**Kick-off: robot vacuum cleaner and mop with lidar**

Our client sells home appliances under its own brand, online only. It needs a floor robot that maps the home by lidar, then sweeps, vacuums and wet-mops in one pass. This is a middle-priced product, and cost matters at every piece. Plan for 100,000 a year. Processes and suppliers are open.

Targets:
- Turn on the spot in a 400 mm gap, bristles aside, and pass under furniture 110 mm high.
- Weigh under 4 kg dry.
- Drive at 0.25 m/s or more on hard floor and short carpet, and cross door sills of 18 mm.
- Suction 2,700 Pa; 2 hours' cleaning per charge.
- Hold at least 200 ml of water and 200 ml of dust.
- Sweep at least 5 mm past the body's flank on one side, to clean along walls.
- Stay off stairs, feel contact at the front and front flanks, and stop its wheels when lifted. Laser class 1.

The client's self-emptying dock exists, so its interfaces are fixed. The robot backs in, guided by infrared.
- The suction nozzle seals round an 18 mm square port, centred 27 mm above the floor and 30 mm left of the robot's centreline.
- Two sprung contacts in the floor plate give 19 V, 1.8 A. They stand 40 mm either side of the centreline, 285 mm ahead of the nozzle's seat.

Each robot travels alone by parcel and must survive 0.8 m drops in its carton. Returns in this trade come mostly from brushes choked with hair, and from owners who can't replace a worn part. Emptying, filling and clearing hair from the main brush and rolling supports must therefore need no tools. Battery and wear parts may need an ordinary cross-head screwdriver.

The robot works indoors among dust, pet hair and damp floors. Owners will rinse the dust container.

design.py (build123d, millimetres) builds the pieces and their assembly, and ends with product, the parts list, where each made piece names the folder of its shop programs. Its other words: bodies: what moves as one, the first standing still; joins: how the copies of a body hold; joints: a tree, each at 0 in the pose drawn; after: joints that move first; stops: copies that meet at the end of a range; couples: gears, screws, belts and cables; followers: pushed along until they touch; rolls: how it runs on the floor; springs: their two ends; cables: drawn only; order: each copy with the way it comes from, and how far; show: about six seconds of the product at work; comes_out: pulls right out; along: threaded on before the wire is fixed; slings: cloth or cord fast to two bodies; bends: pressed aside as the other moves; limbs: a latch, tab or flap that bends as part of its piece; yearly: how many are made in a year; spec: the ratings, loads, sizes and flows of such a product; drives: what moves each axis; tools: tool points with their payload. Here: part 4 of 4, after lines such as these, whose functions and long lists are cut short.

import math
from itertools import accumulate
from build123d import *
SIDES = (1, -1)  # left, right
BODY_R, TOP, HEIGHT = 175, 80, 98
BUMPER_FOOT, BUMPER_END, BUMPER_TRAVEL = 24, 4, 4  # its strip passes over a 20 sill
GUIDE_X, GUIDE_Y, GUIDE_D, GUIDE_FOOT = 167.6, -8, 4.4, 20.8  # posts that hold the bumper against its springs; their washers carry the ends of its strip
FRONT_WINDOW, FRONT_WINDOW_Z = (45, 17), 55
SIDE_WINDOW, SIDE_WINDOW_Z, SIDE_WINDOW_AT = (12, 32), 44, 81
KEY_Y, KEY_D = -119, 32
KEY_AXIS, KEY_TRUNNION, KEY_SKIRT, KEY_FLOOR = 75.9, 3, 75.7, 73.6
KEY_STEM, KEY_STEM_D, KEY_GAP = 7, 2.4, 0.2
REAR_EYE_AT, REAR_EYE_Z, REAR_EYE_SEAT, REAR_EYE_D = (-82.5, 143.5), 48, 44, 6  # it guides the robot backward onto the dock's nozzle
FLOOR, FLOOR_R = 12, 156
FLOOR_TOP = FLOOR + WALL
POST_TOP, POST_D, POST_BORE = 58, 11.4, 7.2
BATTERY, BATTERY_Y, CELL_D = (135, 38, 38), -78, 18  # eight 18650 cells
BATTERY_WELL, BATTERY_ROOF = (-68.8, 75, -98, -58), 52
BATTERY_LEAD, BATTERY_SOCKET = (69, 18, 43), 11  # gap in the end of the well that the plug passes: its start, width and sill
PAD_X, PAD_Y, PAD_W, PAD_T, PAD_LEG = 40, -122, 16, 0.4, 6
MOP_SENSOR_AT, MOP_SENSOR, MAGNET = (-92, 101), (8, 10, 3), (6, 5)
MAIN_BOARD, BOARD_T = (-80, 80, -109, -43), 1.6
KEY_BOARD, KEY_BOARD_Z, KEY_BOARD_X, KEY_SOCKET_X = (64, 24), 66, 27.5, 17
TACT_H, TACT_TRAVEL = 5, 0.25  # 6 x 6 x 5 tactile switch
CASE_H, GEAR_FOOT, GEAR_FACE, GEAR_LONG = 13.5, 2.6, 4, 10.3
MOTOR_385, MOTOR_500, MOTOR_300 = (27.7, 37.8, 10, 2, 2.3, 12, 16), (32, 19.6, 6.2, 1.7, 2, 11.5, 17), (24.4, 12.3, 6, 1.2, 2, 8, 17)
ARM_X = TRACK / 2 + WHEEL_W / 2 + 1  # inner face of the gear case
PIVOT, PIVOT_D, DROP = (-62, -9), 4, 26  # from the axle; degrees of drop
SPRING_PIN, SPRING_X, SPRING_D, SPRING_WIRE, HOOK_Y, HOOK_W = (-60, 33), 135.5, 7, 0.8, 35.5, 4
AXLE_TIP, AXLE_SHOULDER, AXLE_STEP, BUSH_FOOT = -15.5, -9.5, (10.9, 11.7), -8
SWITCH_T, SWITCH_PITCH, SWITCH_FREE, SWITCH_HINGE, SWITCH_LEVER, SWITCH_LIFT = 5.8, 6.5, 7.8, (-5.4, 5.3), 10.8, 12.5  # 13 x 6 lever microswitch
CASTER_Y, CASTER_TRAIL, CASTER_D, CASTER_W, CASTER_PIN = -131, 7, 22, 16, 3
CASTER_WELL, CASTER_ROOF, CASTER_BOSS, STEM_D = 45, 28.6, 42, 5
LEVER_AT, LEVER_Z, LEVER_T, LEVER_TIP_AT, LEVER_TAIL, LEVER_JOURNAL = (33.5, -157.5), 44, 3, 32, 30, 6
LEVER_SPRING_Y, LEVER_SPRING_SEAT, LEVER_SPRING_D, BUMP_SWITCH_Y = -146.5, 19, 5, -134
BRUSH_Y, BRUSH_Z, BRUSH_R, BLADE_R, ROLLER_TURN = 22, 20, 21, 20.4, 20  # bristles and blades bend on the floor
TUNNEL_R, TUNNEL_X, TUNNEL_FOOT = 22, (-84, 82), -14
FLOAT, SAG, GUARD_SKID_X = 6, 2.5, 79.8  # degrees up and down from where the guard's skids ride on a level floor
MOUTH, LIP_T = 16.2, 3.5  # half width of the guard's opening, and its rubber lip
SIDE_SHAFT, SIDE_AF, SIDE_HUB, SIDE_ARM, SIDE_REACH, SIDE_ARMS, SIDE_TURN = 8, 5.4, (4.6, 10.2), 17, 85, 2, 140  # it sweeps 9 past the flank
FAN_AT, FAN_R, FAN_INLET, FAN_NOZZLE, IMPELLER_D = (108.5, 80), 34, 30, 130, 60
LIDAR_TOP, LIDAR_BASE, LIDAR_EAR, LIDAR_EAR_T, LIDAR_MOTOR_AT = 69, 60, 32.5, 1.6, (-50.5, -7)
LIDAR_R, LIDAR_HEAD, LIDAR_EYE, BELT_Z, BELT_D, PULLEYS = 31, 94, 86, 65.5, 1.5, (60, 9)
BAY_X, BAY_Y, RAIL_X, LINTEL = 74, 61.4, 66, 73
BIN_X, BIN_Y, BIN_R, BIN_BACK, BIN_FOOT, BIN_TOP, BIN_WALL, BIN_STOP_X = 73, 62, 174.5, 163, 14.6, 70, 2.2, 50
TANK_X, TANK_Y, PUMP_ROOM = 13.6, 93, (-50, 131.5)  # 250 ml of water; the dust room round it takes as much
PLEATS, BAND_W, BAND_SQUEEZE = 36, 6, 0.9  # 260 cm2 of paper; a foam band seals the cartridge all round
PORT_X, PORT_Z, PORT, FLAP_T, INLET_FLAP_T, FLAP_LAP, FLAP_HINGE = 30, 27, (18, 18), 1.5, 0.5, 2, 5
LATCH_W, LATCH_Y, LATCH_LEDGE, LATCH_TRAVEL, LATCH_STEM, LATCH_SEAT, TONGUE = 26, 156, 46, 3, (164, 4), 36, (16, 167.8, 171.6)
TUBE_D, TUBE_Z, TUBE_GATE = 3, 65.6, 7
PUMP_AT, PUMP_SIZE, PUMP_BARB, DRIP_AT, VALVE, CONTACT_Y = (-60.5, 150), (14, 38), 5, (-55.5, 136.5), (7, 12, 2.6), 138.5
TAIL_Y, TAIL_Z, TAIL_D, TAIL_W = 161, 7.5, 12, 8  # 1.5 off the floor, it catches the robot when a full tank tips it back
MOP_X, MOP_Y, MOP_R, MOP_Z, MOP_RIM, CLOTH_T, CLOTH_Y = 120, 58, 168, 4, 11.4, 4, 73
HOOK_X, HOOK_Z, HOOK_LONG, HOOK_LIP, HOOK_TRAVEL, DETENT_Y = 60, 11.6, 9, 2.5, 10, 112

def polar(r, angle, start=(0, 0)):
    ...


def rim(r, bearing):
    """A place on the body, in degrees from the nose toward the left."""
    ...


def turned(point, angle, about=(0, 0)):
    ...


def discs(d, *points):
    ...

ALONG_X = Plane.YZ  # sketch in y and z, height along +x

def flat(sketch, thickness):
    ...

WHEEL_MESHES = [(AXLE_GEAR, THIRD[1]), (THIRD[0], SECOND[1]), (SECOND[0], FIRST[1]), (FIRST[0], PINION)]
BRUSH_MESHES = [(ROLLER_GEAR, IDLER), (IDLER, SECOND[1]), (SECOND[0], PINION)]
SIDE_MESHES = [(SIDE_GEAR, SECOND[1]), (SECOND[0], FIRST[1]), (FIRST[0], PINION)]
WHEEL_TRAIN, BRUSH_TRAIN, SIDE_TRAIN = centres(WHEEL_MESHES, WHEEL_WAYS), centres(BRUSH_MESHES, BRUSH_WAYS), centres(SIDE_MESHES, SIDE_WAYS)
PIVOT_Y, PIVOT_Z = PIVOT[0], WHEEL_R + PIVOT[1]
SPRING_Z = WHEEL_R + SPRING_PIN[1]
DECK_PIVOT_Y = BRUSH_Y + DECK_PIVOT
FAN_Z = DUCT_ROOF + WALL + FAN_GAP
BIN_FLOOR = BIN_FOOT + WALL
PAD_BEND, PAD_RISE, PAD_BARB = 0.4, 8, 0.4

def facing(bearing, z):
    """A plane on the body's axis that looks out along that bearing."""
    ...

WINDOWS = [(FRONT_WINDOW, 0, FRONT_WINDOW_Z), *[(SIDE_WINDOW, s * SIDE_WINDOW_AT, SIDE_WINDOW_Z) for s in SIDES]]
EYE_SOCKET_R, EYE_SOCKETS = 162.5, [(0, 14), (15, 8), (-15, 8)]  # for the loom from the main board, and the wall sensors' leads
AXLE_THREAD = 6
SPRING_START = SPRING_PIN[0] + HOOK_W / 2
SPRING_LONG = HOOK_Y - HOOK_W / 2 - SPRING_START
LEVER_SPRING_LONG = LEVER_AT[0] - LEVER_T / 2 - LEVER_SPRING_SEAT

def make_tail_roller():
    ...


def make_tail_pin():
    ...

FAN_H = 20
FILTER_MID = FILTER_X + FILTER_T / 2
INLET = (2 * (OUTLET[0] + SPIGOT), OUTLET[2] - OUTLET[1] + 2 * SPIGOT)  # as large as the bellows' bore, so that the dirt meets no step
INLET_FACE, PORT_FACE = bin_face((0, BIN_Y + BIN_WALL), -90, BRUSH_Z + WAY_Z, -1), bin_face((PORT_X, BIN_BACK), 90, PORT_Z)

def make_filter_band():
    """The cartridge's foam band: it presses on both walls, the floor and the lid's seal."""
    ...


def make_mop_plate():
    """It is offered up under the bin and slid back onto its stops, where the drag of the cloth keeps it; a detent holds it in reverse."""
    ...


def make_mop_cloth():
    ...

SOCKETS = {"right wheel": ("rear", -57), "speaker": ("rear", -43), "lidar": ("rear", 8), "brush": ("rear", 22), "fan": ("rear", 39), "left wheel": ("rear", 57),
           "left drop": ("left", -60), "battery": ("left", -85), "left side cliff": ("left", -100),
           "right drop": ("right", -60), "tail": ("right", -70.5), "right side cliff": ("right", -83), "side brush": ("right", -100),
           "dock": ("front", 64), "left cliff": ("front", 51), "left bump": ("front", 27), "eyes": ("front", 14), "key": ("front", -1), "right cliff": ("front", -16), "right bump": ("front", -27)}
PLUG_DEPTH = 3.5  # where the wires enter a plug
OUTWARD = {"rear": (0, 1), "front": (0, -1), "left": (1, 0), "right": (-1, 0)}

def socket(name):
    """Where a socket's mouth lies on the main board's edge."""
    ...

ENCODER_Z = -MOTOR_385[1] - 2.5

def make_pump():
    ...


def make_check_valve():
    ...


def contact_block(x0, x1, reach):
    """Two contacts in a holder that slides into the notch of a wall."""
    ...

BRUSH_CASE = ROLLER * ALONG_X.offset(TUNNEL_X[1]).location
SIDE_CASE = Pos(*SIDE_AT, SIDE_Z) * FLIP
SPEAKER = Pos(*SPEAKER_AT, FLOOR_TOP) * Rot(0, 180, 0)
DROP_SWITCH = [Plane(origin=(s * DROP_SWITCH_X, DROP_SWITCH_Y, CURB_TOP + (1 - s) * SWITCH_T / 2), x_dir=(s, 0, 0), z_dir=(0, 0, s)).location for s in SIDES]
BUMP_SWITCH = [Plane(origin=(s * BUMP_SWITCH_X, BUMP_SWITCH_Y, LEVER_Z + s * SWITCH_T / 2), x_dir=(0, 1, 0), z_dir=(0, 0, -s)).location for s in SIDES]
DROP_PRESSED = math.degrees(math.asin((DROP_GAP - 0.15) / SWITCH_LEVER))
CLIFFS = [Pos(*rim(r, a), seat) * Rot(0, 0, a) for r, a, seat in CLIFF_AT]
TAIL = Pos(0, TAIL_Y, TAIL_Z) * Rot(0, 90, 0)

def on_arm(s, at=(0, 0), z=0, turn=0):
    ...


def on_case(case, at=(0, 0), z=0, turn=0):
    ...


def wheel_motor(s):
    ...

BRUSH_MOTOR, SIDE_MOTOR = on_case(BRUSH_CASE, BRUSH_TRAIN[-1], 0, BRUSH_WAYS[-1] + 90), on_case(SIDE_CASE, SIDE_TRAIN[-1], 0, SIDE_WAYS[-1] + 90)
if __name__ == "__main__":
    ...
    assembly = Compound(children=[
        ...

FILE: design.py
        ALONG_X.offset(FILTER_MID - BAND_W / 2).location * make_filter_band(),  # Filter band-1
        Pos(*PUMP_AT, BIN_FLOOR) * make_pump(),  # Water pump-1
        Pos(*DRIP_AT, BIN_FLOOR) * make_check_valve(),  # Check valve-1
        Pos(-BIN_X, CONTACT_Y, BIN_TOP - 8) * Rot(0, 0, 180) * contact_block(-4, -0.1, 0.2),  # Tank contacts-1
        Pos(-BAY_X, CONTACT_Y, BIN_TOP - 8) * Rot(0, 0, 180) * contact_block(0.5, 4.5, BIN_X + 0.2 - BAY_X),  # Bay contacts-1
        TAIL * make_tail_roller(),  # Tail roller-1
        TAIL * make_tail_pin(),  # Tail pin-1
        Pos(*MOP_SENSOR_AT, MOP_RIM - MAGNET[1]) * flat(discs(MAGNET[0]), MAGNET[1]),  # Mop magnet-1
        Pos(0, 0, 0) * make_mop_plate(),  # Mop plate-1
        Pos(0, 0, MOP_Z - CLOTH_T) * make_mop_cloth(),  # Mop cloth-1
    ])


# ---------------------------------------------------------------- the product
def some(name, *numbers):
    return [f"{name}-{n}" for n in numbers]


def each(name, count):
    return some(name, *range(1, count + 1))


def made(name, material, finish, **more):
    return {name: {"folder": name.lower().replace(" ", "_"), "material": material, "finish": finish, **more}}


def bought(name, what, finish=None, grams=None, material=None, **more):
    return {name: {key: value for key, value in {"bought": what, "finish": finish, "grams": grams, "material": material, **more}.items() if value is not None}}


def tapped(motor):
    return [{"male": False, "d": 2.5, "pitch": 0.45, "from": [s * motor[6] / 2, 0, 0], "to": [s * motor[6] / 2, 0, -4]} for s in SIDES]


def spot(place, *point):
    return list((place * Pos(*point or (0, 0, 0))).position)


def hinge(name, on, at, axis, **more):
    return {"name": name, "type": "hinge", "on": on, "moves": name, "at": list(at), "axis": list(axis), **more}


def put(copies, way=None, travel=None, **more):
    return {"put": [copies] if isinstance(copies, str) else copies, **({"from": list(way), "travel": travel} if way else {}), **more}


def group(name, *steps):
    return {"group": name, "steps": list(steps)}


def meshing(bodies, gears, meshes):
    """Couples of a train, from its output back to the motor."""
    return [{"follows": bodies[k + 1], "drive": bodies[k], "ratio": -driven[1] / driver[1], "between": [gears[k + 1], gears[k]]} for k, (driven, driver) in enumerate(meshes)]


def lead(name, d, finish, side, *points):
    """A wire from one side of a socket of the main board, through (body, x, y, z) points."""
    (x, y), (u, v) = socket(name), OUTWARD[SOCKETS[name][0]]
    start = ("chassis", x - PLUG_DEPTH * u + side * abs(v) * d * 0.55, y - PLUG_DEPTH * v + side * abs(u) * d * 0.55, POST_TOP + BOARD_T + 2.5)
    return run(d, finish, start, *[p if isinstance(p[0], str) else ("chassis", *p) for p in points], start=(u, v, 0))


def run(d, finish, *points, start=None):
    spots = [Vector(*p[1:]) for p in points]
    ways = [((spots[min(k + 1, len(spots) - 1)] - at).normalized() if k + 1 < len(spots) else Vector()) + ((at - spots[k - 1]).normalized() if k else Vector()) for k, at in enumerate(spots)]
    ways[0] = Vector(start) if start else ways[0]
    return {"d": d, "finish": finish, "through": [[p[0], list(at), list(way.normalized())] for p, at, way in zip(points, spots, ways)]}


UP, DOWN, AHEAD, ASTERN, LEFT, RIGHT = (0, 0, 1), (0, 0, -1), (0, -1, 0), (0, 1, 0), (1, 0, 0), (-1, 0, 0)
HANDS = [("left", 1, 1), ("right", -1, 2)]  # name, side, number of the copy
GLOSS, BLACK, GREY, WHITE, SMOKE = "#26242b plastic", "#1b1b1e plastic", "#55575c plastic", "white plastic", "#3a3d45 clear"
WHEEL_MOTOR = "small brushed DC motor 385, 12 V, 9500 rpm, with knurled shaft, 8-pole Hall encoder and suppression capacitors"
BRUSH_MOTOR_NAME = "small brushed DC motor 385, 12 V, 9500 rpm, with knurled shaft and suppression capacitors"
SIDE_MOTOR_NAME = "small brushed DC motor 500, 12 V, 5600 rpm, with knurled shaft and suppression capacitors"
BLOWER = "brushless DC motor with centrifugal fan, 14.4 V 30 W, 2700 Pa, with driver and Hall speed encoder"
LIDAR = "lidar scanner module 360 degrees, 5 V 2 W, class 1, with belt motor and optical encoder"
SWITCH = "subminiature microswitch with lever, 13 x 6, 3 A"
CONTACTS = "two-pole spring contact connector 2 A"
FILTER = "pleated HEPA filter cartridge H11, 92 x 47 x 12, with foam sealing band"
LOUDSPEAKER = "small loudspeaker 28 x 5, 8 ohm, 0.5 W"

pieces = {key: value for entry in [
    made("Chassis", "PC-ABS", BLACK), made("Upper shell", "PC-ABS", GLOSS), made("Top panel", "PC", GLOSS), made("Key", "PC", "#34343c plastic"),
    made("Turret guard", "PC-ABS", BLACK), made("Turret disc", "aluminium 5052-H32", "#55535a anodised aluminium"),
    made("Bumper", "PC-ABS", "#3d3e47 plastic"), made("Bumper strip", "PC-ABS", BLACK), made("Bumper lever", "acetal (POM)", WHITE),
    made("Front window", "PC", "#08080a plastic"), made("Side window", "PC", "#08080a plastic"),  # black, but clear to infrared
    made("Lever spring", "stainless steel 304", "stainless steel"), made("Latch spring", "stainless steel 304", "stainless steel"), made("Suspension spring", "spring steel", "steel"),
    made("Charging pad", "brass C260", "nickel"), made("Battery cover", "ABS V0", BLACK), made("Battery pad", "foam", "black foam"),
    made("Main board", "FR4", "green"), made("Key board", "FR4", "green"),
    *[made(f"{drive} gear {part}", "PA6-GF30", GREY) for drive in ("Left", "Right", "Brush", "Side") for part in ("case", "cover")],
    *[made(name, "acetal (POM)", WHITE) for name in ("Motor pinion", "Side pinion", "First gear", "Third gear", "Idler gear", "Side gear", "End cap", "Pivot cap")],
    *[made(name, "PA6", "#e8e2cf plastic") for name in ("Second gear", "Axle gear", "Roller gear")],
    made("Axle", "cold-heading steel C10C", "zinc steel", threads=[{"male": False, "d": 3, "pitch": 0.5, "from": [0, 0, AXLE_TIP], "to": [0, 0, AXLE_TIP + AXLE_THREAD]}]),
    made("Wheel hub", "ABS", BLACK), made("Tyre", "TPE", "#38393c rubber"), made("Left wheel housing", "ABS", BLACK), made("Right wheel housing", "ABS", BLACK),
    made("Caster fork", "PA6", BLACK), made("Caster roller", "PA6", GREY), made("Tail roller", "PA6", GREY),
    *[made(name, "cold-heading steel C10C", "zinc steel") for name in ("Caster stem", "Caster pin", "Pivot pin", "Tail pin")],
    made("Brush deck", "ABS", GREY), made("Brush guard", "ABS", GREY), made("Roller core", "ABS", "#d8662a plastic"),
    made("Roller blade", "rubber NBR", "grey rubber"), made("Guard lip", "rubber NBR", "black rubber"), made("Bellows", "rubber CR", "black rubber"), made("Bellows frame", "ABS", BLACK),
    made("Side brush hub", "PA6", BLACK), made("Fan duct", "ABS", BLACK),
    *[made(name, "foam", "black foam") for name in ("Duct gasket", "Inlet gasket", "Fan seal", "Lid seal", "Key cushion")], made("Fan mount", "rubber NR", "black rubber"),
    made("Bin", "ABS", SMOKE), made("Dust lid", "ABS", SMOKE), made("Tank lid", "ABS", SMOKE), made("Filler plug", "silicone", "grey rubber"), made("Bin latch", "acetal (POM)", GREY),
    made("Emptying flap", "rubber EPDM", "black rubber"), made("Inlet flap", "silicone", "grey rubber"), made("Flap bar", "ABS", SMOKE),
    made("Sponge filter", "foam", "black foam"), made("Mop plate", "ABS", BLACK), made("Mop cloth", "fabric", "#8fb4d6 fabric"),
    *[bought(f"{use} screw", "TAPPING 2.9x9.5") for use in ("Lever", "Board", "Housing", "Lidar", "Pivot cap", "Frame")], bought("Shell screw", "TAPPING 2.9x13"), bought("Fan screw", "TAPPING 2.9x19"),
    *[bought(f"{use} screw", "TAPPING 2.2x6.5") for use in ("Strip", "Guide", "Cover", "Key board", "Arm", "Pivot pin", "Brush case", "Deck", "Side case", "Side drive", "Side brush")],
    bought("Motor screw", "ISO7045 M2.5x5 with nylon locking patch"), bought("Wheel screw", "ISO7045 M3x6 with nylon locking patch"),
    *[bought(f"{use} washer", "large or penny washer ISO7093 M3, 9 x 0.8, zinc steel", "zinc steel", 0.35, "mild steel") for use in ("Lever", "Fan", "Guide")],
    bought("Gear pin", "ISO2338 2x14"), bought("Caster clip", "DIN6799 4"),
    bought("Inner bush", "sintered bronze bush 6 x 10 x 10", "bronze", 3.3, "sintered bronze"), bought("Outer bush", "sintered bronze bush 4 x 8 x 4", "bronze", 1, "sintered bronze"),
    *[bought(f"{end} bearing {part} ring", f"BEARING {size}") for end, size in (("Drive", 6800), ("Idle", 686)) for part in ("inner", "outer")],
    bought("Wheel motor", WHEEL_MOTOR, "zinc steel", 73, "steel", threads=tapped(MOTOR_385)), bought("Wheel motor shaft", WHEEL_MOTOR, "steel", 2, "steel"),
    bought("Encoder board", WHEEL_MOTOR, "green", 2, "FR4"), bought("Encoder disc", WHEEL_MOTOR, "black", 1.2, "ferrite"),
    bought("Brush motor", BRUSH_MOTOR_NAME, "zinc steel", 74, "steel", threads=tapped(MOTOR_385)), bought("Brush motor shaft", BRUSH_MOTOR_NAME, "steel", 1.6, "steel"),
    bought("Side motor", SIDE_MOTOR_NAME, "zinc steel", 44, "steel", threads=tapped(MOTOR_500)), bought("Side motor shaft", SIDE_MOTOR_NAME, "steel", 0.8, "steel"),
    bought("Fan", BLOWER, "#dcdcd6 plastic", 140, "PBT"), bought("Fan impeller", BLOWER, WHITE, 30, "PBT"),
    bought("Lidar base", LIDAR, BLACK, 55, "PC"), bought("Lidar rotor", LIDAR, "#161c33 plastic", 72, "PC"),
    bought("Lidar bearing inner ring", LIDAR, "steel", 6, "steel"), bought("Lidar bearing outer ring", LIDAR, "steel", 12, "steel"),
    bought("Lidar motor", LIDAR, "zinc steel", 21, "steel"), bought("Lidar motor shaft", LIDAR, "steel", 0.5, "steel"),
    bought("Lidar pulley", LIDAR, WHITE, 0.3, "acetal"), bought("Lidar belt", LIDAR, "black rubber", 0.4, "rubber"),
    bought("Microswitch", SWITCH, BLACK, 0.5, "PBT"), bought("Microswitch lever", SWITCH, "stainless steel", 0.1, "stainless steel 301"),
    bought("Cliff sensor", "infrared cliff sensor, emitter and receiver, snap-in, 3.3 V", BLACK, 2.5, "PC"),
    bought("Front sensor", "infrared dock receiver and obstacle sensor, 3.3 V", BLACK, 6, "PC"), bought("Wall sensor", "infrared wall distance sensor, 3.3 V", BLACK, 4, "PC"),
    bought("Rear receiver", "infrared dock receiver, 3.3 V", BLACK, 1, "PC"), bought("Mop sensor", "Hall switch sensor, 3.3 V", BLACK, 0.5, "PBT"), bought("Mop magnet", "neodymium magnet 6 x 5, nickel plated", "nickel", 1.1, "neodymium"),
    bought("Speaker basket", LOUDSPEAKER, "zinc steel", 5.2, "zinc steel"), bought("Speaker cone", LOUDSPEAKER, "black", 0.16, "paper or polyester film", flexible=True),
    bought("Speaker gasket", LOUDSPEAKER, "grey", 0.08, "grey board"), bought("Speaker terminals", LOUDSPEAKER, "green", 0.03, "epoxy board with solder pads"),
    bought("Battery", "lithium-ion battery pack 14.4 V 5.2 Ah, 8 cells 18650, with protection board, thermistor and socket", "#1f6fd6 plastic", 400, "PVC"),
    bought("Water pump", "micro diaphragm water pump 5 V 0.5 W", WHITE, 15, "PP"), bought("Check valve", "anti-siphon check valve for 3 mm tube, opens at 3 kPa", WHITE, 0.6, "PP"),
    bought("HEPA filter", FILTER, "white", 14, "paper"), bought("Filter band", FILTER, "black foam", 0.3, "foam"),
    bought("Tank contacts", CONTACTS + ", pads", BLACK, 0.6, "PBT"), bought("Bay contacts", CONTACTS + ", pins", BLACK, 0.8, "PBT"),
    bought("Bristle strip", "nylon bristle strip 13 x 146 in a 3 mm channel", "black", 3, "nylon bristles", flexible=True), bought("Bristle tuft", "nylon bristle tuft 76 long", "black", 0.8, "nylon bristles", flexible=True),
] for key, value in entry.items()}

bodies = {"chassis": ["Chassis-1"]}
joints, couples, stops, springs, followers, drives, joins, modules, wheels_in = [], [], [], [], [], [], [], [], []
for hand, s, n in HANDS:
    case, cover, housing = (f"{hand.title()} {part}-1" for part in ("gear case", "gear cover", "wheel housing"))
    screws, motor_fixings, pins = some("Arm screw", *range(4 * n - 3, 4 * n + 1)), some("Motor screw", 2 * n - 1, 2 * n), some("Gear pin", *range(3 * n - 2, 3 * n + 1))
    train = [f"{hand} {part}" for part in ("wheel", "third gear", "second gear", "first gear", "motor")]
    gears = [f"{part}-{n}" for part in ("Axle gear", "Third gear", "Second gear", "First gear", "Motor pinion")]
    motor = [f"{part}-{n}" for part in ("Wheel motor", "Wheel motor shaft", "Encoder board", "Encoder disc")]
    arm, bump_lever, out, inward = f"{hand} arm", f"{hand} lever", (s, 0, 0), (-s, 0, 0)
    bodies |= {arm: [case, cover, *screws, *motor_fixings, *pins, motor[0], motor[2], f"Inner bush-{n}", f"Outer bush-{n}"], **{body: [gear] for body, gear in zip(train, gears)},
               bump_lever: [f"Bumper lever-{n}"], f"{hand} drop switch": [f"Microswitch lever-{n}"], f"{hand} bump switch": [f"Microswitch lever-{n + 2}"]}
    bodies[train[0]] += [f"{part}-{n}" for part in ("Axle", "Wheel hub", "Tyre", "Wheel screw")]
    bodies[train[-1]] += [motor[1], motor[3]]
    joints += [hinge(arm, "chassis", (s * ARM_X, PIVOT_Y, PIVOT_Z), LEFT, range=[-DROP, 0], lifted=True), *[hinge(body, arm, spot(on_arm(s, at, GEAR_FOOT)), LEFT) for body, at in zip(train, WHEEL_TRAIN)],
               hinge(bump_lever, "chassis", (s * LEVER_AT[0], LEVER_AT[1], LEVER_Z), (0, 0, s), range=[0, 3.8]),
               hinge(f"{hand} drop switch", "chassis", spot(DROP_SWITCH[n - 1], *SWITCH_HINGE, SWITCH_T / 2), (0, 0, s), range=[0, SWITCH_LIFT - DROP_PRESSED]),
               hinge(f"{hand} bump switch", "chassis", spot(BUMP_SWITCH[n - 1], *SWITCH_HINGE, SWITCH_T / 2), (0, 0, s), range=[0, 10.5])]
    couples += meshing(train, gears, WHEEL_MESHES)
    stops += [{"joint": arm, "at": 0, "between": [case, housing]}, {"joint": arm, "at": -DROP, "between": [cover, "Chassis-1"]}]
    springs += [{"copy": f"Suspension spring-{n}", "from": [arm, [s * SPRING_X, SPRING_START, SPRING_Z]], "to": ["chassis", [s * SPRING_X, SPRING_START + SPRING_LONG, SPRING_Z]]},
                {"copy": f"Lever spring-{n}", "from": ["chassis", [s * LEVER_SPRING_SEAT, LEVER_SPRING_Y, LEVER_Z]], "to": [bump_lever, [s * (LEVER_SPRING_SEAT + LEVER_SPRING_LONG), LEVER_SPRING_Y, LEVER_Z]]}]
    followers += [{"joint": bump_lever, "between": [f"Bumper lever-{n}", "Bumper-1"], "toward": -1},
                  {"joint": f"{hand} bump switch", "between": [f"Microswitch lever-{n + 2}", f"Bumper lever-{n}"], "toward": -1},
                  {"joint": f"{hand} drop switch", "between": [f"Microswitch lever-{n}", case], "toward": 1}]
    drives += [{"joint": train[0], "by": motor[:2], "rated": 0.2, "peak": 0.7, "speed": 490}]
    joins += [*[[pin, case, "press"] for pin in pins], [f"Inner bush-{n}", case, "press"], [f"Outer bush-{n}", cover, "press"], [gears[0], f"Axle-{n}", "press"], [gears[-1], motor[1], "press"],
              [f"Tyre-{n}", f"Wheel hub-{n}", "overmould"], [f"Side window-{n}", "Bumper-1", "glue"], [f"Wall sensor-{n}", f"Side window-{n}", "glue"],
              [f"Charging pad-{n}", "Chassis-1", "snap"],  # its barbs are pushed through the slots and bite behind the floor
              [f"Roller blade-{n}", "Roller core-1", "glue"], [f"Bristle strip-{n}", "Roller core-1", "glue"]]
    modules += [group(f"{hand} module", put(case), put([f"Inner bush-{n}", *pins], out, 30), put(motor, inward, 30), put(motor_fixings, out, 20), put(gears[4], out, 20),
                      put([gears[3], gears[1]], out, 20), put(gears[2], out, 20),
                      group(f"{hand} axle", put(f"Axle-{n}"), put(gears[0], out, 20)), put(f"@{hand} axle", out, 40),
                      group(f"{hand} cover", put(cover), put(f"Outer bush-{n}", inward, 10)), put(f"@{hand} cover", out, 15), put(screws, out, 15),
                      group(f"{hand} wheel", put(f"Wheel hub-{n}"), put(f"Tyre-{n}", in_place="poured")),  # the tyre is injected round the hub
                      put(f"@{hand} wheel", inward, 25), put(f"Wheel screw-{n}", inward, 15))]
    wheels_in += [put(f"@{hand} module", UP, 90), put(f"Pivot pin-{n}", out, 70), put(f"Pivot pin screw-{n}", UP, 60),
                  put(housing, UP, 60), put(some("Housing screw", 2 * n - 1, 2 * n), UP, 60), put(f"Suspension spring-{n}", UP, 20)]

BRUSH_BODIES, BRUSH_GEARS = ["roller", "brush idler", "brush gear", "brush motor"], ["Roller gear-1", "Idler gear-1", "Second gear-3", "Motor pinion-3"]
SIDE_BODIES, SIDE_GEARS = ["side brush", "side second gear", "side first gear", "side motor"], ["Side gear-1", "Second gear-4", "First gear-3", "Side pinion-1"]
LIDAR_PARTS = [f"Lidar {part}-1" for part in ("base", "rotor", "bearing inner ring", "bearing outer ring", "motor", "motor shaft", "pulley", "belt")]
bodies |= {body: [gear] for body, gear in zip(BRUSH_BODIES + SIDE_BODIES, BRUSH_GEARS + SIDE_GEARS)}
bodies["roller"] += ["Roller core-1", *each("Roller blade", 2), *each("Bristle strip", 2), "Drive bearing inner ring-1", "Idle bearing outer ring-1"]
bodies["brush motor"] += ["Brush motor shaft-1"]
bodies["side brush"] += ["Side brush hub-1", *each("Bristle tuft", SIDE_ARMS), "Side brush screw-1"]
bodies["side motor"] += ["Side motor shaft-1"]
bodies |= {
    "deck": ["Brush deck-1", "Brush gear case-1", "Brush gear cover-1", *each("Brush case screw", 3), *each("Deck screw", 2), "Brush motor-1", *some("Motor screw", 5, 6), *some("Gear pin", 7, 8),
             "Drive bearing outer ring-1", "Idle bearing inner ring-1", "End cap-1", "Brush guard-1", "Guard lip-1", "Bellows-1"],
    "caster": ["Caster fork-1", "Caster stem-1", "Caster clip-1", "Caster pin-1"], "caster roller": ["Caster roller-1"],
    "lidar": ["Lidar rotor-1", "Lidar bearing outer ring-1"], "lidar motor": ["Lidar motor shaft-1", "Lidar pulley-1"], "fan": ["Fan impeller-1"],
    "bumper": ["Bumper-1", "Bumper strip-1", *each("Strip screw", 6), "Front window-1", "Front sensor-1", *each("Side window", 2), *each("Wall sensor", 2)],
    "bin": ["Bin-1", "Dust lid-1", "Lid seal-1", "Tank lid-1", "Filler plug-1", "Latch spring-1", "Emptying flap-1", "Inlet flap-1", *each("Flap bar", 4), "Sponge filter-1", "HEPA filter-1", "Filter band-1",
            "Water pump-1", "Check valve-1", "Tank contacts-1", "Tail pin-1", "Mop plate-1", "Mop cloth-1", "Mop magnet-1"],
    "tail roller": ["Tail roller-1"], "latch": ["Bin latch-1"], "key": ["Key-1"]}
# harness and water tubes
RED, DARK, PALE, TUBE = "red plastic", "black plastic", "#d8d8d0 plastic", "clear silicone"


def beside(way, by):
    return [(*p[:-3], p[-3] + 0.35 * by, p[-2] + 0.35 * by, p[-1] + 0.2 * by) for p in way]


def pair(name, way, *ends, d=1.1, aside=0):
    """Two wires side by side along a way, each with its own end."""
    return [lead(name, d, colour, s + aside, *beside(way, (s + aside) * d), *end) for s, colour, end in zip(SIDES, (RED, DARK), ends)]


def triple(name, way, *ends, d=1, aside=0):
    """A sensor's supply, signal and return, likewise."""
    return [lead(name, d, colour, s + aside, *beside(way, (s + aside) * d), *end) for s, colour, end in zip((2, 0, -2), (RED, PALE, DARK), ends)]


def loom(name, d, *way):
    return [lead(name, d, colour, s, *beside(way, s * d)) for s, colour in zip(SIDES, (PALE, DARK))]


def on(body, place, *points):
    return [(body, *spot(place, *point)) for point in points]


def terminal(body, place, motor, side):
    return on(body, place, *[(side * motor[0] / 3, 0, -motor[1] - out) for out in (7, 2.5)])


def switch_tags(place, out, up):
    return [on("chassis", place, (x, -4.6 - out, SWITCH_T / 2 + up), (x, -4.6, SWITCH_T / 2)) for x in (-5.08, 0)]


PUMP_TOP = BIN_FLOOR + PUMP_SIZE[1]
SENSOR_PINS = (1.25, 0, -1.25)  # three-way sockets of 1.25 pitch
TAIL_WAY = [(-88, -69, 63), (-93, -58, 67), (-92, -30, 68), (-90, 10, 67), (-87, 60, 64)]
cables = []
for hand, s, n in HANDS:
    flip = lambda *points: [(s * x, y, z) for x, y, z in points]
    cables += [*loom(f"{hand} wheel", 1.3, *flip((58, -37, 58), (60, -33, 48), (67, -34, 43), (75, -39, 48)), *on(f"{hand} arm", wheel_motor(s), (-9.5, 0, ENCODER_Z - 4.2))),
               *pair(f"{hand} drop", flip((87, -63, 64), (95, -71, 63), (110, -77, 52)), *switch_tags(DROP_SWITCH[n - 1], 0, 11 * s), d=1),
               *pair(f"{hand} bump", flip((24, -116, 58), (13, -123, 51), (9, -131, 47)), *switch_tags(BUMP_SWITCH[n - 1], 4.4, 0), d=1)]
    for up, colour in zip((0, 1.3), (PALE, DARK)):  # the wall sensor's lead is taped along the inside of the bumper to the front sensor
        along = [(*rim(r, a), z + up) for r, a, z in ((170.9, 76, 64), (170.9, 66, 64), (170.9, 56, 64), (170.9, 46, 64), (170.9, 36, 64), (169, 26, 62), (163, 16, 58), (158.5, 9, 55))]
        cables += [run(1.2, colour, *[("bumper", *p) for p in flip((*rim(168.3 + up, SIDE_WINDOW_AT - 1), 60.5), *along, (EYE_SOCKETS[1][0] + up, -159, FRONT_WINDOW_Z), (EYE_SOCKETS[1][0] + up, -EYE_SOCKET_R, FRONT_WINDOW_Z))])]
cables += [
    *loom("left cliff", 1.2, (51, -117, 58), (47, -134, 42), *on("chassis", CLIFFS[0], (0, 0, 12), (0, 0, 5.5))),
    *loom("right cliff", 1.2, (-18, -116, 59), (-30, -120, 53), (-36, -127, 40), (-35, -136, 31), *on("chassis", CLIFFS[1], (0, 5, 4.5), (0, 2, 3.5))),
    *loom("left side cliff", 1.2, (89, -100, 58), (110, -94, 40), *on("chassis", CLIFFS[2], (0, 0, 12), (0, 0, 5.5))),
    *loom("right side cliff", 1.2, (-90, -85, 60), (-116, -89, 52), (-131, -86, 41), (-131, -82, 27), *on("chassis", CLIFFS[3], (-8, 1, 6), (-4, 0, 3.5))),
    # service loops: the bumper is plugged 100 ahead of its place, the lidar and the keys with the top held 140 above it, the battery clear of its well
    *loom("eyes", 1.5, (14, -117, 60), (22, -127, 54), (50, -129, 53), (70, -130, 53), (77, -137, 53), (68, -144, 54), (45, -148, 54), (18, -150, 55), (4, -152, 55), ("bumper", 0, -158, FRONT_WINDOW_Z), ("bumper", 0, -EYE_SOCKET_R, FRONT_WINDOW_Z)),
    *loom("key", 1, (-1, -116, 61), (5, -122, 59), (22, -123, 60), (55, -122, 64), (80, -118, 67), (90, -123, 68), (80, -131, 68), (45, -142, 68), (25, -145, 68.5), (KEY_SOCKET_X, -139, 68.5),
          (KEY_SOCKET_X, KEY_Y - KEY_BOARD[1] / 2, KEY_BOARD_Z + BOARD_T + 1.5)),
    *loom("lidar", 1.2, (8, -38.5, 57), (8, -39, 46), (0, -44, 36), (-20, -47, 32), (-48, -48, 33), (-57, -42, 35), (-46, -34, 34), (-15, -31, 34), (6, -28, 36), (15, -26, 46), (15, -26, LIDAR_BASE - 4)),
    *loom("fan", 1.4, (41, -36, 64), (54, -24, 69), (78, 10, 69), (96, 42, 69), (106, 53, FAN_Z + FAN_H + 12), (FAN_AT[0], FAN_AT[1] - 18.5, FAN_Z + FAN_H + 12)),
    *loom("battery", 1.5, (88, -85, 61), (100, -85, 55), (106, -84, 43), (104, -82, 32), (96, -80, 28), (89, -79, 33), (86, -78, 42), (79, -78, 48), (72, -78, 44), (71, -78, 36), (BATTERY[0] / 2 + 3, BATTERY_Y, BATTERY_ROOF - BATTERY[2] + BATTERY_SOCKET)),
    *pair("brush", [(23, -37, 57), (25, -27, 50)], *[terminal("deck", BRUSH_MOTOR, MOTOR_385, s) for s in SIDES], d=1.3),
    *pair("side brush", [(-87, -103, 64), (-84, -115, 69), (-71, -123, 71)], *[terminal("chassis", SIDE_MOTOR, MOTOR_500, s) for s in SIDES]),
    *pair("speaker", [(-46, -38, 65), (-62, -37, 69), (-85, -25, 68), (-97, 10, 62), (-98, 50, 48), (-107, 64, 32)], *[on("chassis", SPEAKER, (s * 1.35, -8.9, -9), (s * 1.35, -8.9, -3.9)) for s in SIDES], d=1),
    *pair("tail", [*TAIL_WAY, (-82, 105, 65), (-80, 124, 65)], *[[(-BAY_X - 9, CONTACT_Y + 3 * s - 3, BIN_TOP - 4), (-BAY_X - 4.5, CONTACT_Y + 3 * s, BIN_TOP - 4)] for s in SIDES], d=1, aside=-6),
    # the supplies and returns of the receiver and the mop sensor are spliced at the plug, to its +3V3 and GND pins
    *triple("tail", [*TAIL_WAY, (-81, 105, 54), (-79.6, 124, 50)], *[[(REAR_EYE_AT[0] + x, REAR_EYE_AT[1] - out, REAR_EYE_SEAT + 5) for out in (10, 5.5)] for x in SENSOR_PINS], aside=-1),
    *triple("tail", [*TAIL_WAY, (-92, 85, 48)], *[[(MOP_SENSOR_AT[0] + x, MOP_SENSOR_AT[1] - 2, FLOOR_TOP + MOP_SENSOR[2] + up) for up in (12, 4)] for x in SENSOR_PINS], aside=5),
    lead("dock", 1.3, RED, 1, (64, -116, 58), (55, -121, 38), *[(PAD_X + (PAD_W - PAD_T) / 2, PAD_Y, FLOOR - PAD_T + PAD_RISE + up) for up in (6, 0)]),
    lead("dock", 1.3, DARK, -1, (63, -116, 57), (52, -117, 43), (25, -114, 36), (-15, -114, 35), *[((PAD_W - PAD_T) / 2 - PAD_X, PAD_Y, FLOOR - PAD_T + PAD_RISE + up) for up in (7, 0)]),
    *[run(1, colour, *terminal("chassis", Pos(*LIDAR_MOTOR_AT, LIDAR_BASE), MOTOR_300, s)[::-1], ("chassis", -44 + 6 * s, -16, 36), ("chassis", -28, -23 + s, 40), ("chassis", -5, -26 + s, 52), ("chassis", 9.5, -26 + s, LIDAR_BASE - 2)) for s, colour in zip(SIDES, (RED, DARK))],
    *[run(1, colour, *[("bin", *point) for point in ((4 - BIN_X, CONTACT_Y + 3 * s, BIN_TOP - 4), (-65.5, CONTACT_Y + 2 * s, 63), (-66 + s, CONTACT_Y - 1 + s, 50), (PUMP_AT[0] - 3 + s, CONTACT_Y + 1, 42),
                                                     (PUMP_AT[0] + s, PUMP_AT[1] - PUMP_SIZE[0] / 2, 40))]) for s, colour in zip(SIDES, (RED, DARK))],
    run(TUBE_D, TUBE, *[("bin", x, PUMP_AT[1], z) for x, z in ((PUMP_AT[0] + 3.5, PUMP_TOP), (-55, 62), (PUMP_ROOM[0] + BIN_WALL / 2, TUBE_Z), (-42, TUBE_Z - 1), (-35, 57), (-33, 42), (-33, BIN_FLOOR + 1))], start=UP),
    run(TUBE_D, TUBE, *[("bin", *point) for point in ((PUMP_AT[0] - 3.5, PUMP_AT[1], PUMP_TOP), (-63.5, 148.5, 61), (-60.5, 143, 65), (-56.5, 137.5, 60), (*DRIP_AT, 48), (*DRIP_AT, BIN_FLOOR + VALVE[1] + PUMP_BARB))], start=UP)]
KEY_ROCK = round(math.degrees(math.asin((KEY_GAP + TACT_TRAVEL) / (KEY_STEM + KEY_STEM_D / 2))), 1)  # until the switch is pressed home

product = {
    "name": "Robot vacuum cleaner and mop with lidar",
    "yearly": 100000,
    "pieces": pieces,
    "bodies": bodies,
    "joins": joins + [
        ["Top panel-1", "Upper shell-1", "glue"], ["Turret disc-1", "Turret guard-1", "glue"],  # double-sided tape
        ["Front window-1", "Bumper-1", "glue"], ["Front sensor-1", "Front window-1", "glue"],
        *[[copy, "Chassis-1", "snap"] for copy in each("Cliff sensor", 4)], *[[copy, "Chassis-1", "glue"] for copy in (*each("Microswitch", 4), "Speaker gasket-1", "Bay contacts-1", "Rear receiver-1", "Mop sensor-1")],
        ["Battery pad-1", "Battery cover-1", "glue"], ["Caster stem-1", "Caster fork-1", "press"], ["Caster pin-1", "Caster fork-1", "snap"], ["Caster clip-1", "Caster stem-1", "snap"],
        *[[pin, "Brush gear case-1", "press"] for pin in some("Gear pin", 7, 8)], *[[pin, "Side gear case-1", "press"] for pin in some("Gear pin", 9, 10)],
        ["Motor pinion-3", "Brush motor shaft-1", "press"], ["Side pinion-1", "Side motor shaft-1", "press"],
        ["Drive bearing outer ring-1", "Brush gear case-1", "press"], ["Drive bearing inner ring-1", "Roller gear-1", "press"],
        ["Idle bearing outer ring-1", "Roller core-1", "press"], ["Idle bearing inner ring-1", "End cap-1", "press"],
        ["Brush guard-1", "Brush deck-1", "snap"], ["Guard lip-1", "Brush guard-1", "glue"], ["Bellows-1", "Brush deck-1", "glue"],
        *[[copy, "Side brush hub-1", "glue"] for copy in each("Bristle tuft", SIDE_ARMS)],
        ["Inlet gasket-1", "Bellows frame-1", "glue"], ["Duct gasket-1", "Fan duct-1", "glue"], ["Fan seal-1", "Fan duct-1", "glue"],
        ["Tank lid-1", "Bin-1", "weld"], ["Lid seal-1", "Dust lid-1", "glue"],
        ["Dust lid-1", "Bin-1", "snap"], ["Filler plug-1", "Tank lid-1", "press"],  # a hand opens them, to empty and to fill
        *[[copy, "Bin-1", "weld"] for copy in each("Flap bar", 4)],
        *[[copy, "Upper shell-1", "glue"] for copy in each("Key cushion", 2)],
        ["Water pump-1", "Bin-1", "press"], ["Tank contacts-1", "Bin-1", "glue"], ["Check valve-1", "Bin-1", "press"], ["Tail pin-1", "Bin-1", "snap"],
        ["Mop plate-1", "Bin-1", "snap"], ["Mop magnet-1", "Mop plate-1", "glue"],
        ["Mop cloth-1", "Mop plate-1", "glue"],  # hook-and-loop tape, whose 1 mm presses the cloth's pile on the floor
    ],
    "joints": joints + [
        hinge("deck", "chassis", (0, DECK_PIVOT_Y, BRUSH_Z), LEFT, range=[-SAG, FLOAT], holds_by="load", lifted=True),
        *[hinge(body, "deck", spot(on_case(BRUSH_CASE, at, GEAR_FOOT)), LEFT) for body, at in zip(BRUSH_BODIES, BRUSH_TRAIN)],
        *[hinge(body, "chassis", spot(on_case(SIDE_CASE, at, GEAR_FOOT)), UP) for body, at in zip(SIDE_BODIES, SIDE_TRAIN)],
        hinge("caster", "chassis", (0, CASTER_Y, CASTER_ROOF), UP), hinge("caster roller", "caster", (0, CASTER_Y + CASTER_TRAIL, CASTER_D / 2), LEFT),
        hinge("tail roller", "bin", (0, TAIL_Y, TAIL_Z), LEFT),
        hinge("lidar", "chassis", (0, 0, BELT_Z), UP), hinge("lidar motor", "chassis", (*LIDAR_MOTOR_AT, BELT_Z), UP), hinge("fan", "chassis", (*FAN_AT, FAN_Z + FAN_H), UP),
        hinge("key", "chassis", (0, KEY_Y, KEY_AXIS), LEFT, range=[-KEY_ROCK, KEY_ROCK], holds_by=["Key cushion-1", "Key-1"]),  # the switches end its travel
        # it also sways in the V windows of its strip, so that a knock on the flank works that side's switch alone
        {"name": "bumper", "type": "slide", "on": "chassis", "moves": "bumper", "at": [0, GUIDE_Y, BUMPER_FOOT], "axis": ASTERN, "range": [0, BUMPER_TRAVEL]},
        {"name": "bin", "type": "slide", "on": "chassis", "moves": "bin", "at": [0, TANK_Y, BIN_FOOT], "axis": ASTERN, "range": [0, 125], "comes_out": True, "after": {"latch": LATCH_TRAVEL}},
        {"name": "latch", "type": "slide", "on": "bin", "moves": "latch", "at": [0, LATCH_STEM[0], LATCH_SEAT], "axis": DOWN, "range": [0, LATCH_TRAVEL]},
    ],
    "stops": stops + [
        {"joint": "deck", "at": -SAG, "between": ["Brush deck-1", "Chassis-1"]}, {"joint": "deck", "at": FLOAT, "between": ["Brush deck-1", "Upper shell-1"]},
        {"joint": "bumper", "at": 0, "between": ["Bumper strip-1", "Chassis-1"]}, {"joint": "bumper", "at": BUMPER_TRAVEL, "between": ["Bumper-1", "Chassis-1"]},
        {"joint": "bin", "at": 0, "between": ["Bin-1", "Chassis-1"]},
        {"joint": "latch", "at": 0, "between": ["Bin latch-1", "Tank lid-1"]}, {"joint": "latch", "at": LATCH_TRAVEL, "between": ["Bin latch-1", "Bin-1"]}],
    "couples": couples + meshing(BRUSH_BODIES, BRUSH_GEARS, BRUSH_MESHES) + meshing(SIDE_BODIES, SIDE_GEARS, SIDE_MESHES)
    + [{"follows": "lidar motor", "drive": "lidar", "between": ["Lidar pulley-1", "Lidar rotor-1"], "belt": "Lidar belt-1"}],
    "followers": followers,
    "slings": [["Bellows-1", "deck", "chassis"]],  # a membrane that is bonded to both, and folds
    "bends": [["Inlet gasket-1", "Bin-1"], ["Duct gasket-1", "Bin-1"], *[[copy, "Key-1"] for copy in each("Key cushion", 2)]],
    "limbs": [{"name": name.lower(), "of": f"{name}-1", "box": [[-w, -h, -1], [w, h / 2 + FLAP_LAP, t + 1]], "at": spot(face.location, 0, h / 2 + FLAP_LAP, t / 2), "axis": list(-face.x_dir), "range": [0, 70]}
              for name, face, (w, h), t in (("Emptying flap", PORT_FACE, PORT, FLAP_T), ("Inlet flap", INLET_FACE, INLET, INLET_FLAP_T))],
    "tools": [{"on": "Bin-1", "at": [-21, 121, (BIN_FLOOR + BIN_TOP) / 2], "payload_kg": 0.3}],  # 250 ml of water, and the dust
    "springs": springs + [{"copy": "Latch spring-1", "from": ["bin", [0, LATCH_STEM[0], LATCH_SEAT]], "to": ["latch", [0, LATCH_STEM[0], LATCH_LEDGE]]}],
    "drives": drives + [
        {"joint": "roller", "by": ["Brush motor-1", "Brush motor shaft-1"], "rated": 0.045, "peak": 0.12, "speed": 6600},
        {"joint": "side brush", "by": ["Side motor-1", "Side motor shaft-1"], "rated": 0.025, "peak": 0.08, "speed": 900},
        {"joint": "lidar", "by": ["Lidar motor-1", "Lidar motor shaft-1"], "rated": 0.003, "peak": 0.012, "speed": 1980},
        {"joint": "fan", "by": ["Fan-1", "Fan impeller-1"], "rated": 0.012, "peak": 0.02, "speed": 120000}],
    "rolls": {"along": AHEAD, "wheels": [["left wheel", "Tyre-1"], ["right wheel", "Tyre-2"], ["caster roller", "Caster roller-1"]]},
    # Rails, all on the main board:
    #   DOCK   19 V 1.8 A from the charging pads, through a diode to a stand-alone step-down charger (1.5 A, 16.8 V, with the pack's thermistor)
    #   CELLS  12 to 16.8 V, from the pack through a 7 A fuse; with the robot off only the charger's divider hangs on it
    #   VBAT   CELLS through the main switch, which the power key closes and the controller holds; 2.4 A mean, 6 A peak
    #   +5V    step-down converter from VBAT, 2 A: lidar, pump, audio
    #   +3V3   regulator from +5V, 0.8 A: controller, radio, inertial sensor, infrared sensors, encoders
    # Loads and inputs:
    #   wheel motors      one H-bridge each (limited to the current that gives 0.7 N m at the wheel), with their encoders on timer inputs: five-way looms "left wheel", "right wheel"
    #   main brush motor  low-side MOSFET with freewheel diode and shunt: pair "brush"
    #   side brush motor  low-side MOSFET with freewheel diode and shunt: pair "side brush"
    #   fan               its own driver, fed from VBAT over two pins each way, with PWM and speed lines: loom "fan"
    #   pump              low-side MOSFET with freewheel diode, whose line also tells that the bin is in: loom "tail", through the bay's contacts
    #   mop sensor and rear receiver on pulled-up inputs: loom "tail"; the fan runs only with the bin in, the pump only with the mop on
    #   lidar             +5V through a load switch, serial line and a low-side MOSFET for its motor: loom "lidar"
    #   front and wall sensors on analogue inputs: loom "eyes"; cliff sensors likewise, drop and bump switches on pulled-up inputs: a loom or pair each
    #   keys and lamp     loom "key"; a drop switch, a cliff sensor or either key stops all drives
    #   loudspeaker       bridge amplifier: pair "speaker"
    "cables": cables,
    "order": [
        put("Chassis-1"), put([*each("Cliff sensor", 4), "Bay contacts-1", "Rear receiver-1", "Mop sensor-1"], UP, 70), put([f"Speaker {part}-1" for part in ("basket", "cone", "gasket", "terminals")], UP, 70), put(each("Charging pad", 2), DOWN, 15),
        *[put([f"Microswitch-{n}", f"Microswitch lever-{n}"], UP, 40) for n in (3, 4)],
        group("caster", put("Caster fork-1"), put("Caster stem-1", DOWN, 40), group("caster wheel", put("Caster roller-1"), put("Caster pin-1", LEFT, 25)), put("@caster wheel", DOWN, 30)),
        put("@caster", DOWN, 40), put("Caster clip-1", ASTERN, 9),
        *modules, *wheels_in, *[put([f"Microswitch-{n}", f"Microswitch lever-{n}"], UP, 40) for n in (1, 2)],
        group("deck", put("Brush gear case-1"), put(["Drive bearing inner ring-1", "Drive bearing outer ring-1"], LEFT, 20), put(some("Gear pin", 7, 8), LEFT, 20),
              put(["Brush motor-1", "Brush motor shaft-1"], RIGHT, 20), put(some("Motor screw", 5, 6), LEFT, 20),
              put("Motor pinion-3", LEFT, 20), put("Second gear-3", LEFT, 20), put("Roller gear-1", LEFT, 30), put("Idler gear-1", LEFT, 20),
              put("Brush gear cover-1", LEFT, 10), put(each("Brush case screw", 3), LEFT, 15), put("Brush deck-1", RIGHT, 50), put(each("Deck screw", 2), LEFT, 25),
              put("Bellows-1", ASTERN, 15), put("Bellows frame-1", ASTERN, 15), put("Inlet gasket-1", ASTERN, 10)),
        put("@deck", UP, 80), put(each("Pivot cap", 2), UP, 60), put(each("Pivot cap screw", 2) + each("Frame screw", 2), UP, 60),
        group("side drive", put("Side gear case-1"), put(some("Gear pin", 9, 10), DOWN, 20), put(["Side motor-1", "Side motor shaft-1"], UP, 20), put(some("Motor screw", 7, 8), DOWN, 20),
              put("Side pinion-1", DOWN, 20), put(["First gear-3", "Side gear-1"], DOWN, 20), put("Second gear-4", DOWN, 20), put("Side gear cover-1", DOWN, 30), put(each("Side case screw", 3), DOWN, 15)),
        put("@side drive", UP, 70), put(each("Side drive screw", 2), UP, 60),
        group("duct", put("Fan duct-1"), put("Duct gasket-1", RIGHT, 10), put("Fan seal-1", UP, 10)), put("@duct", UP, 70),
        put(some("Fan mount", 1, 2), UP, 50), put(["Fan-1", "Fan impeller-1"], UP, 50), put(some("Fan mount", 3, 4), UP, 50), put(each("Fan washer", 2), UP, 50), put(each("Fan screw", 2), UP, 50),
        put(each("Bumper lever", 2), UP, 40), put(each("Lever washer", 2), UP, 40), put(each("Lever screw", 2), UP, 40), put(each("Lever spring", 2), UP, 40),
        put("Main board-1", UP, 30), put(each("Board screw", 2), UP, 30),
        group("bin", put("Bin-1"), group("tail wheel", put("Tail roller-1"), put("Tail pin-1", LEFT, 20)), put("@tail wheel", DOWN, 20),
              put("Inlet flap-1", path=[[0, 5, 0], [0, 0, 50]]), put(some("Flap bar", 2, 3, 4), path=[[0, 5, 0], [0, 0, 30]]), put("Emptying flap-1", ASTERN, 10), put("Flap bar-1", ASTERN, 10),
              put(["Water pump-1", "Check valve-1", "Tank contacts-1", "Latch spring-1"], UP, 60), put("Bin latch-1", UP, 50), put("Tank lid-1", UP, 30), put("Filler plug-1", UP, 15),
              put(["HEPA filter-1", "Filter band-1"], UP, 60), put("Sponge filter-1", UP, 60),
              group("dust lid", put("Dust lid-1"), put("Lid seal-1", DOWN, 10)), put("@dust lid", UP, 20)),
        put("@bin", ASTERN, 130),
        group("top", put("Upper shell-1"), put("Turret guard-1", DOWN, 40), put("Turret disc-1", UP, 10), put(LIDAR_PARTS, DOWN, 50), put(each("Lidar screw", 4), DOWN, 30),
              put("Key board-1", DOWN, 20), put(each("Key board screw", 2), DOWN, 20), put(each("Key cushion", 2), UP, 15), put("Key-1", UP, 15), put("Top panel-1", UP, 30)),
        put("@top", UP, 80), put(each("Shell screw", 6), DOWN, 70),
        group("bumper", put("Bumper-1"), *[put(copy, tuple(-facing(a, z).z_dir), 15) for (_, a, z), parts in zip(WINDOWS, (("Front window-1", "Front sensor-1"), ("Side window-1", "Wall sensor-1"), ("Side window-2", "Wall sensor-2"))) for copy in parts]),
        put("@bumper", AHEAD, 190), put("Bumper strip-1", DOWN, 30), put(each("Strip screw", 6), DOWN, 25), put(each("Guide washer", 2), DOWN, 20), put(each("Guide screw", 2), DOWN, 25),
        group("mop", put("Mop plate-1"), put("Mop magnet-1", UP, 10), put("Mop cloth-1", DOWN, 10)), put("@mop", path=[[0, -HOOK_TRAVEL, 0], [0, 0, -25]]),
        put("Battery-1", DOWN, 60), group("battery cover", put("Battery cover-1"), put("Battery pad-1", UP, 10)), put("@battery cover", DOWN, 20), put(each("Cover screw", 4), DOWN, 20),
        group("roller", put("Roller core-1"), *[put(copy, (0, *polar(1, ROLLER_TURN + 90 * k)), 20) for k, copy in enumerate(("Bristle strip-1", "Roller blade-1", "Bristle strip-2", "Roller blade-2"))],
              put(["Idle bearing inner ring-1", "Idle bearing outer ring-1"], RIGHT, 15), put("End cap-1", RIGHT, 15)),
        put("@roller", path=[[-7, 0, 0], [0, 0, -50]]),
        group("guard", put("Brush guard-1"), put("Guard lip-1", DOWN, 10)), put("@guard", DOWN, 30),
        group("side brush", put("Side brush hub-1"), put(each("Bristle tuft", SIDE_ARMS), UP, 15)), put("@side brush", DOWN, 15), put("Side brush screw-1", DOWN, 15)],
    "show": [
        {"move": {"lidar": 720, "fan": 1440, "roller": 720, "side brush": 360}, "seconds": 1, "steady": True},
        {"move": {"roll": 300, "lidar": 2520, "fan": 5040, "roller": 2520, "side brush": 1260}, "seconds": 2.5, "steady": True},
        {"move": {"bumper": BUMPER_TRAVEL, "deck": FLOAT, "lidar": 2880, "fan": 5760, "roller": 2880, "side brush": 1440}, "seconds": 0.5, "steady": True},
        {"move": {"roll": 150, "bumper": 0, "deck": 0, "lidar": 3960, "fan": 7920, "roller": 3960, "side brush": 1980}, "seconds": 1.5, "steady": True}],
    "spec": {"size": [2 * BODY_R, 2 * BODY_R, HEIGHT], "grams": 3500, "volts": 14.4, "watts": 35, "run_hours": 2,
             "flows": [{"of": "air", "bar": 0.027, "open": {"inlet flap": 70}, "in": [0, BRUSH_Y + MOUTH - 1, BRUSH_Z + TUNNEL_FOOT + 1], "out": [*turned((FAN_AT[0] + FAN_R, FAN_AT[1] - 20), FAN_NOZZLE, FAN_AT), FAN_Z + FAN_H / 2]}]},
}
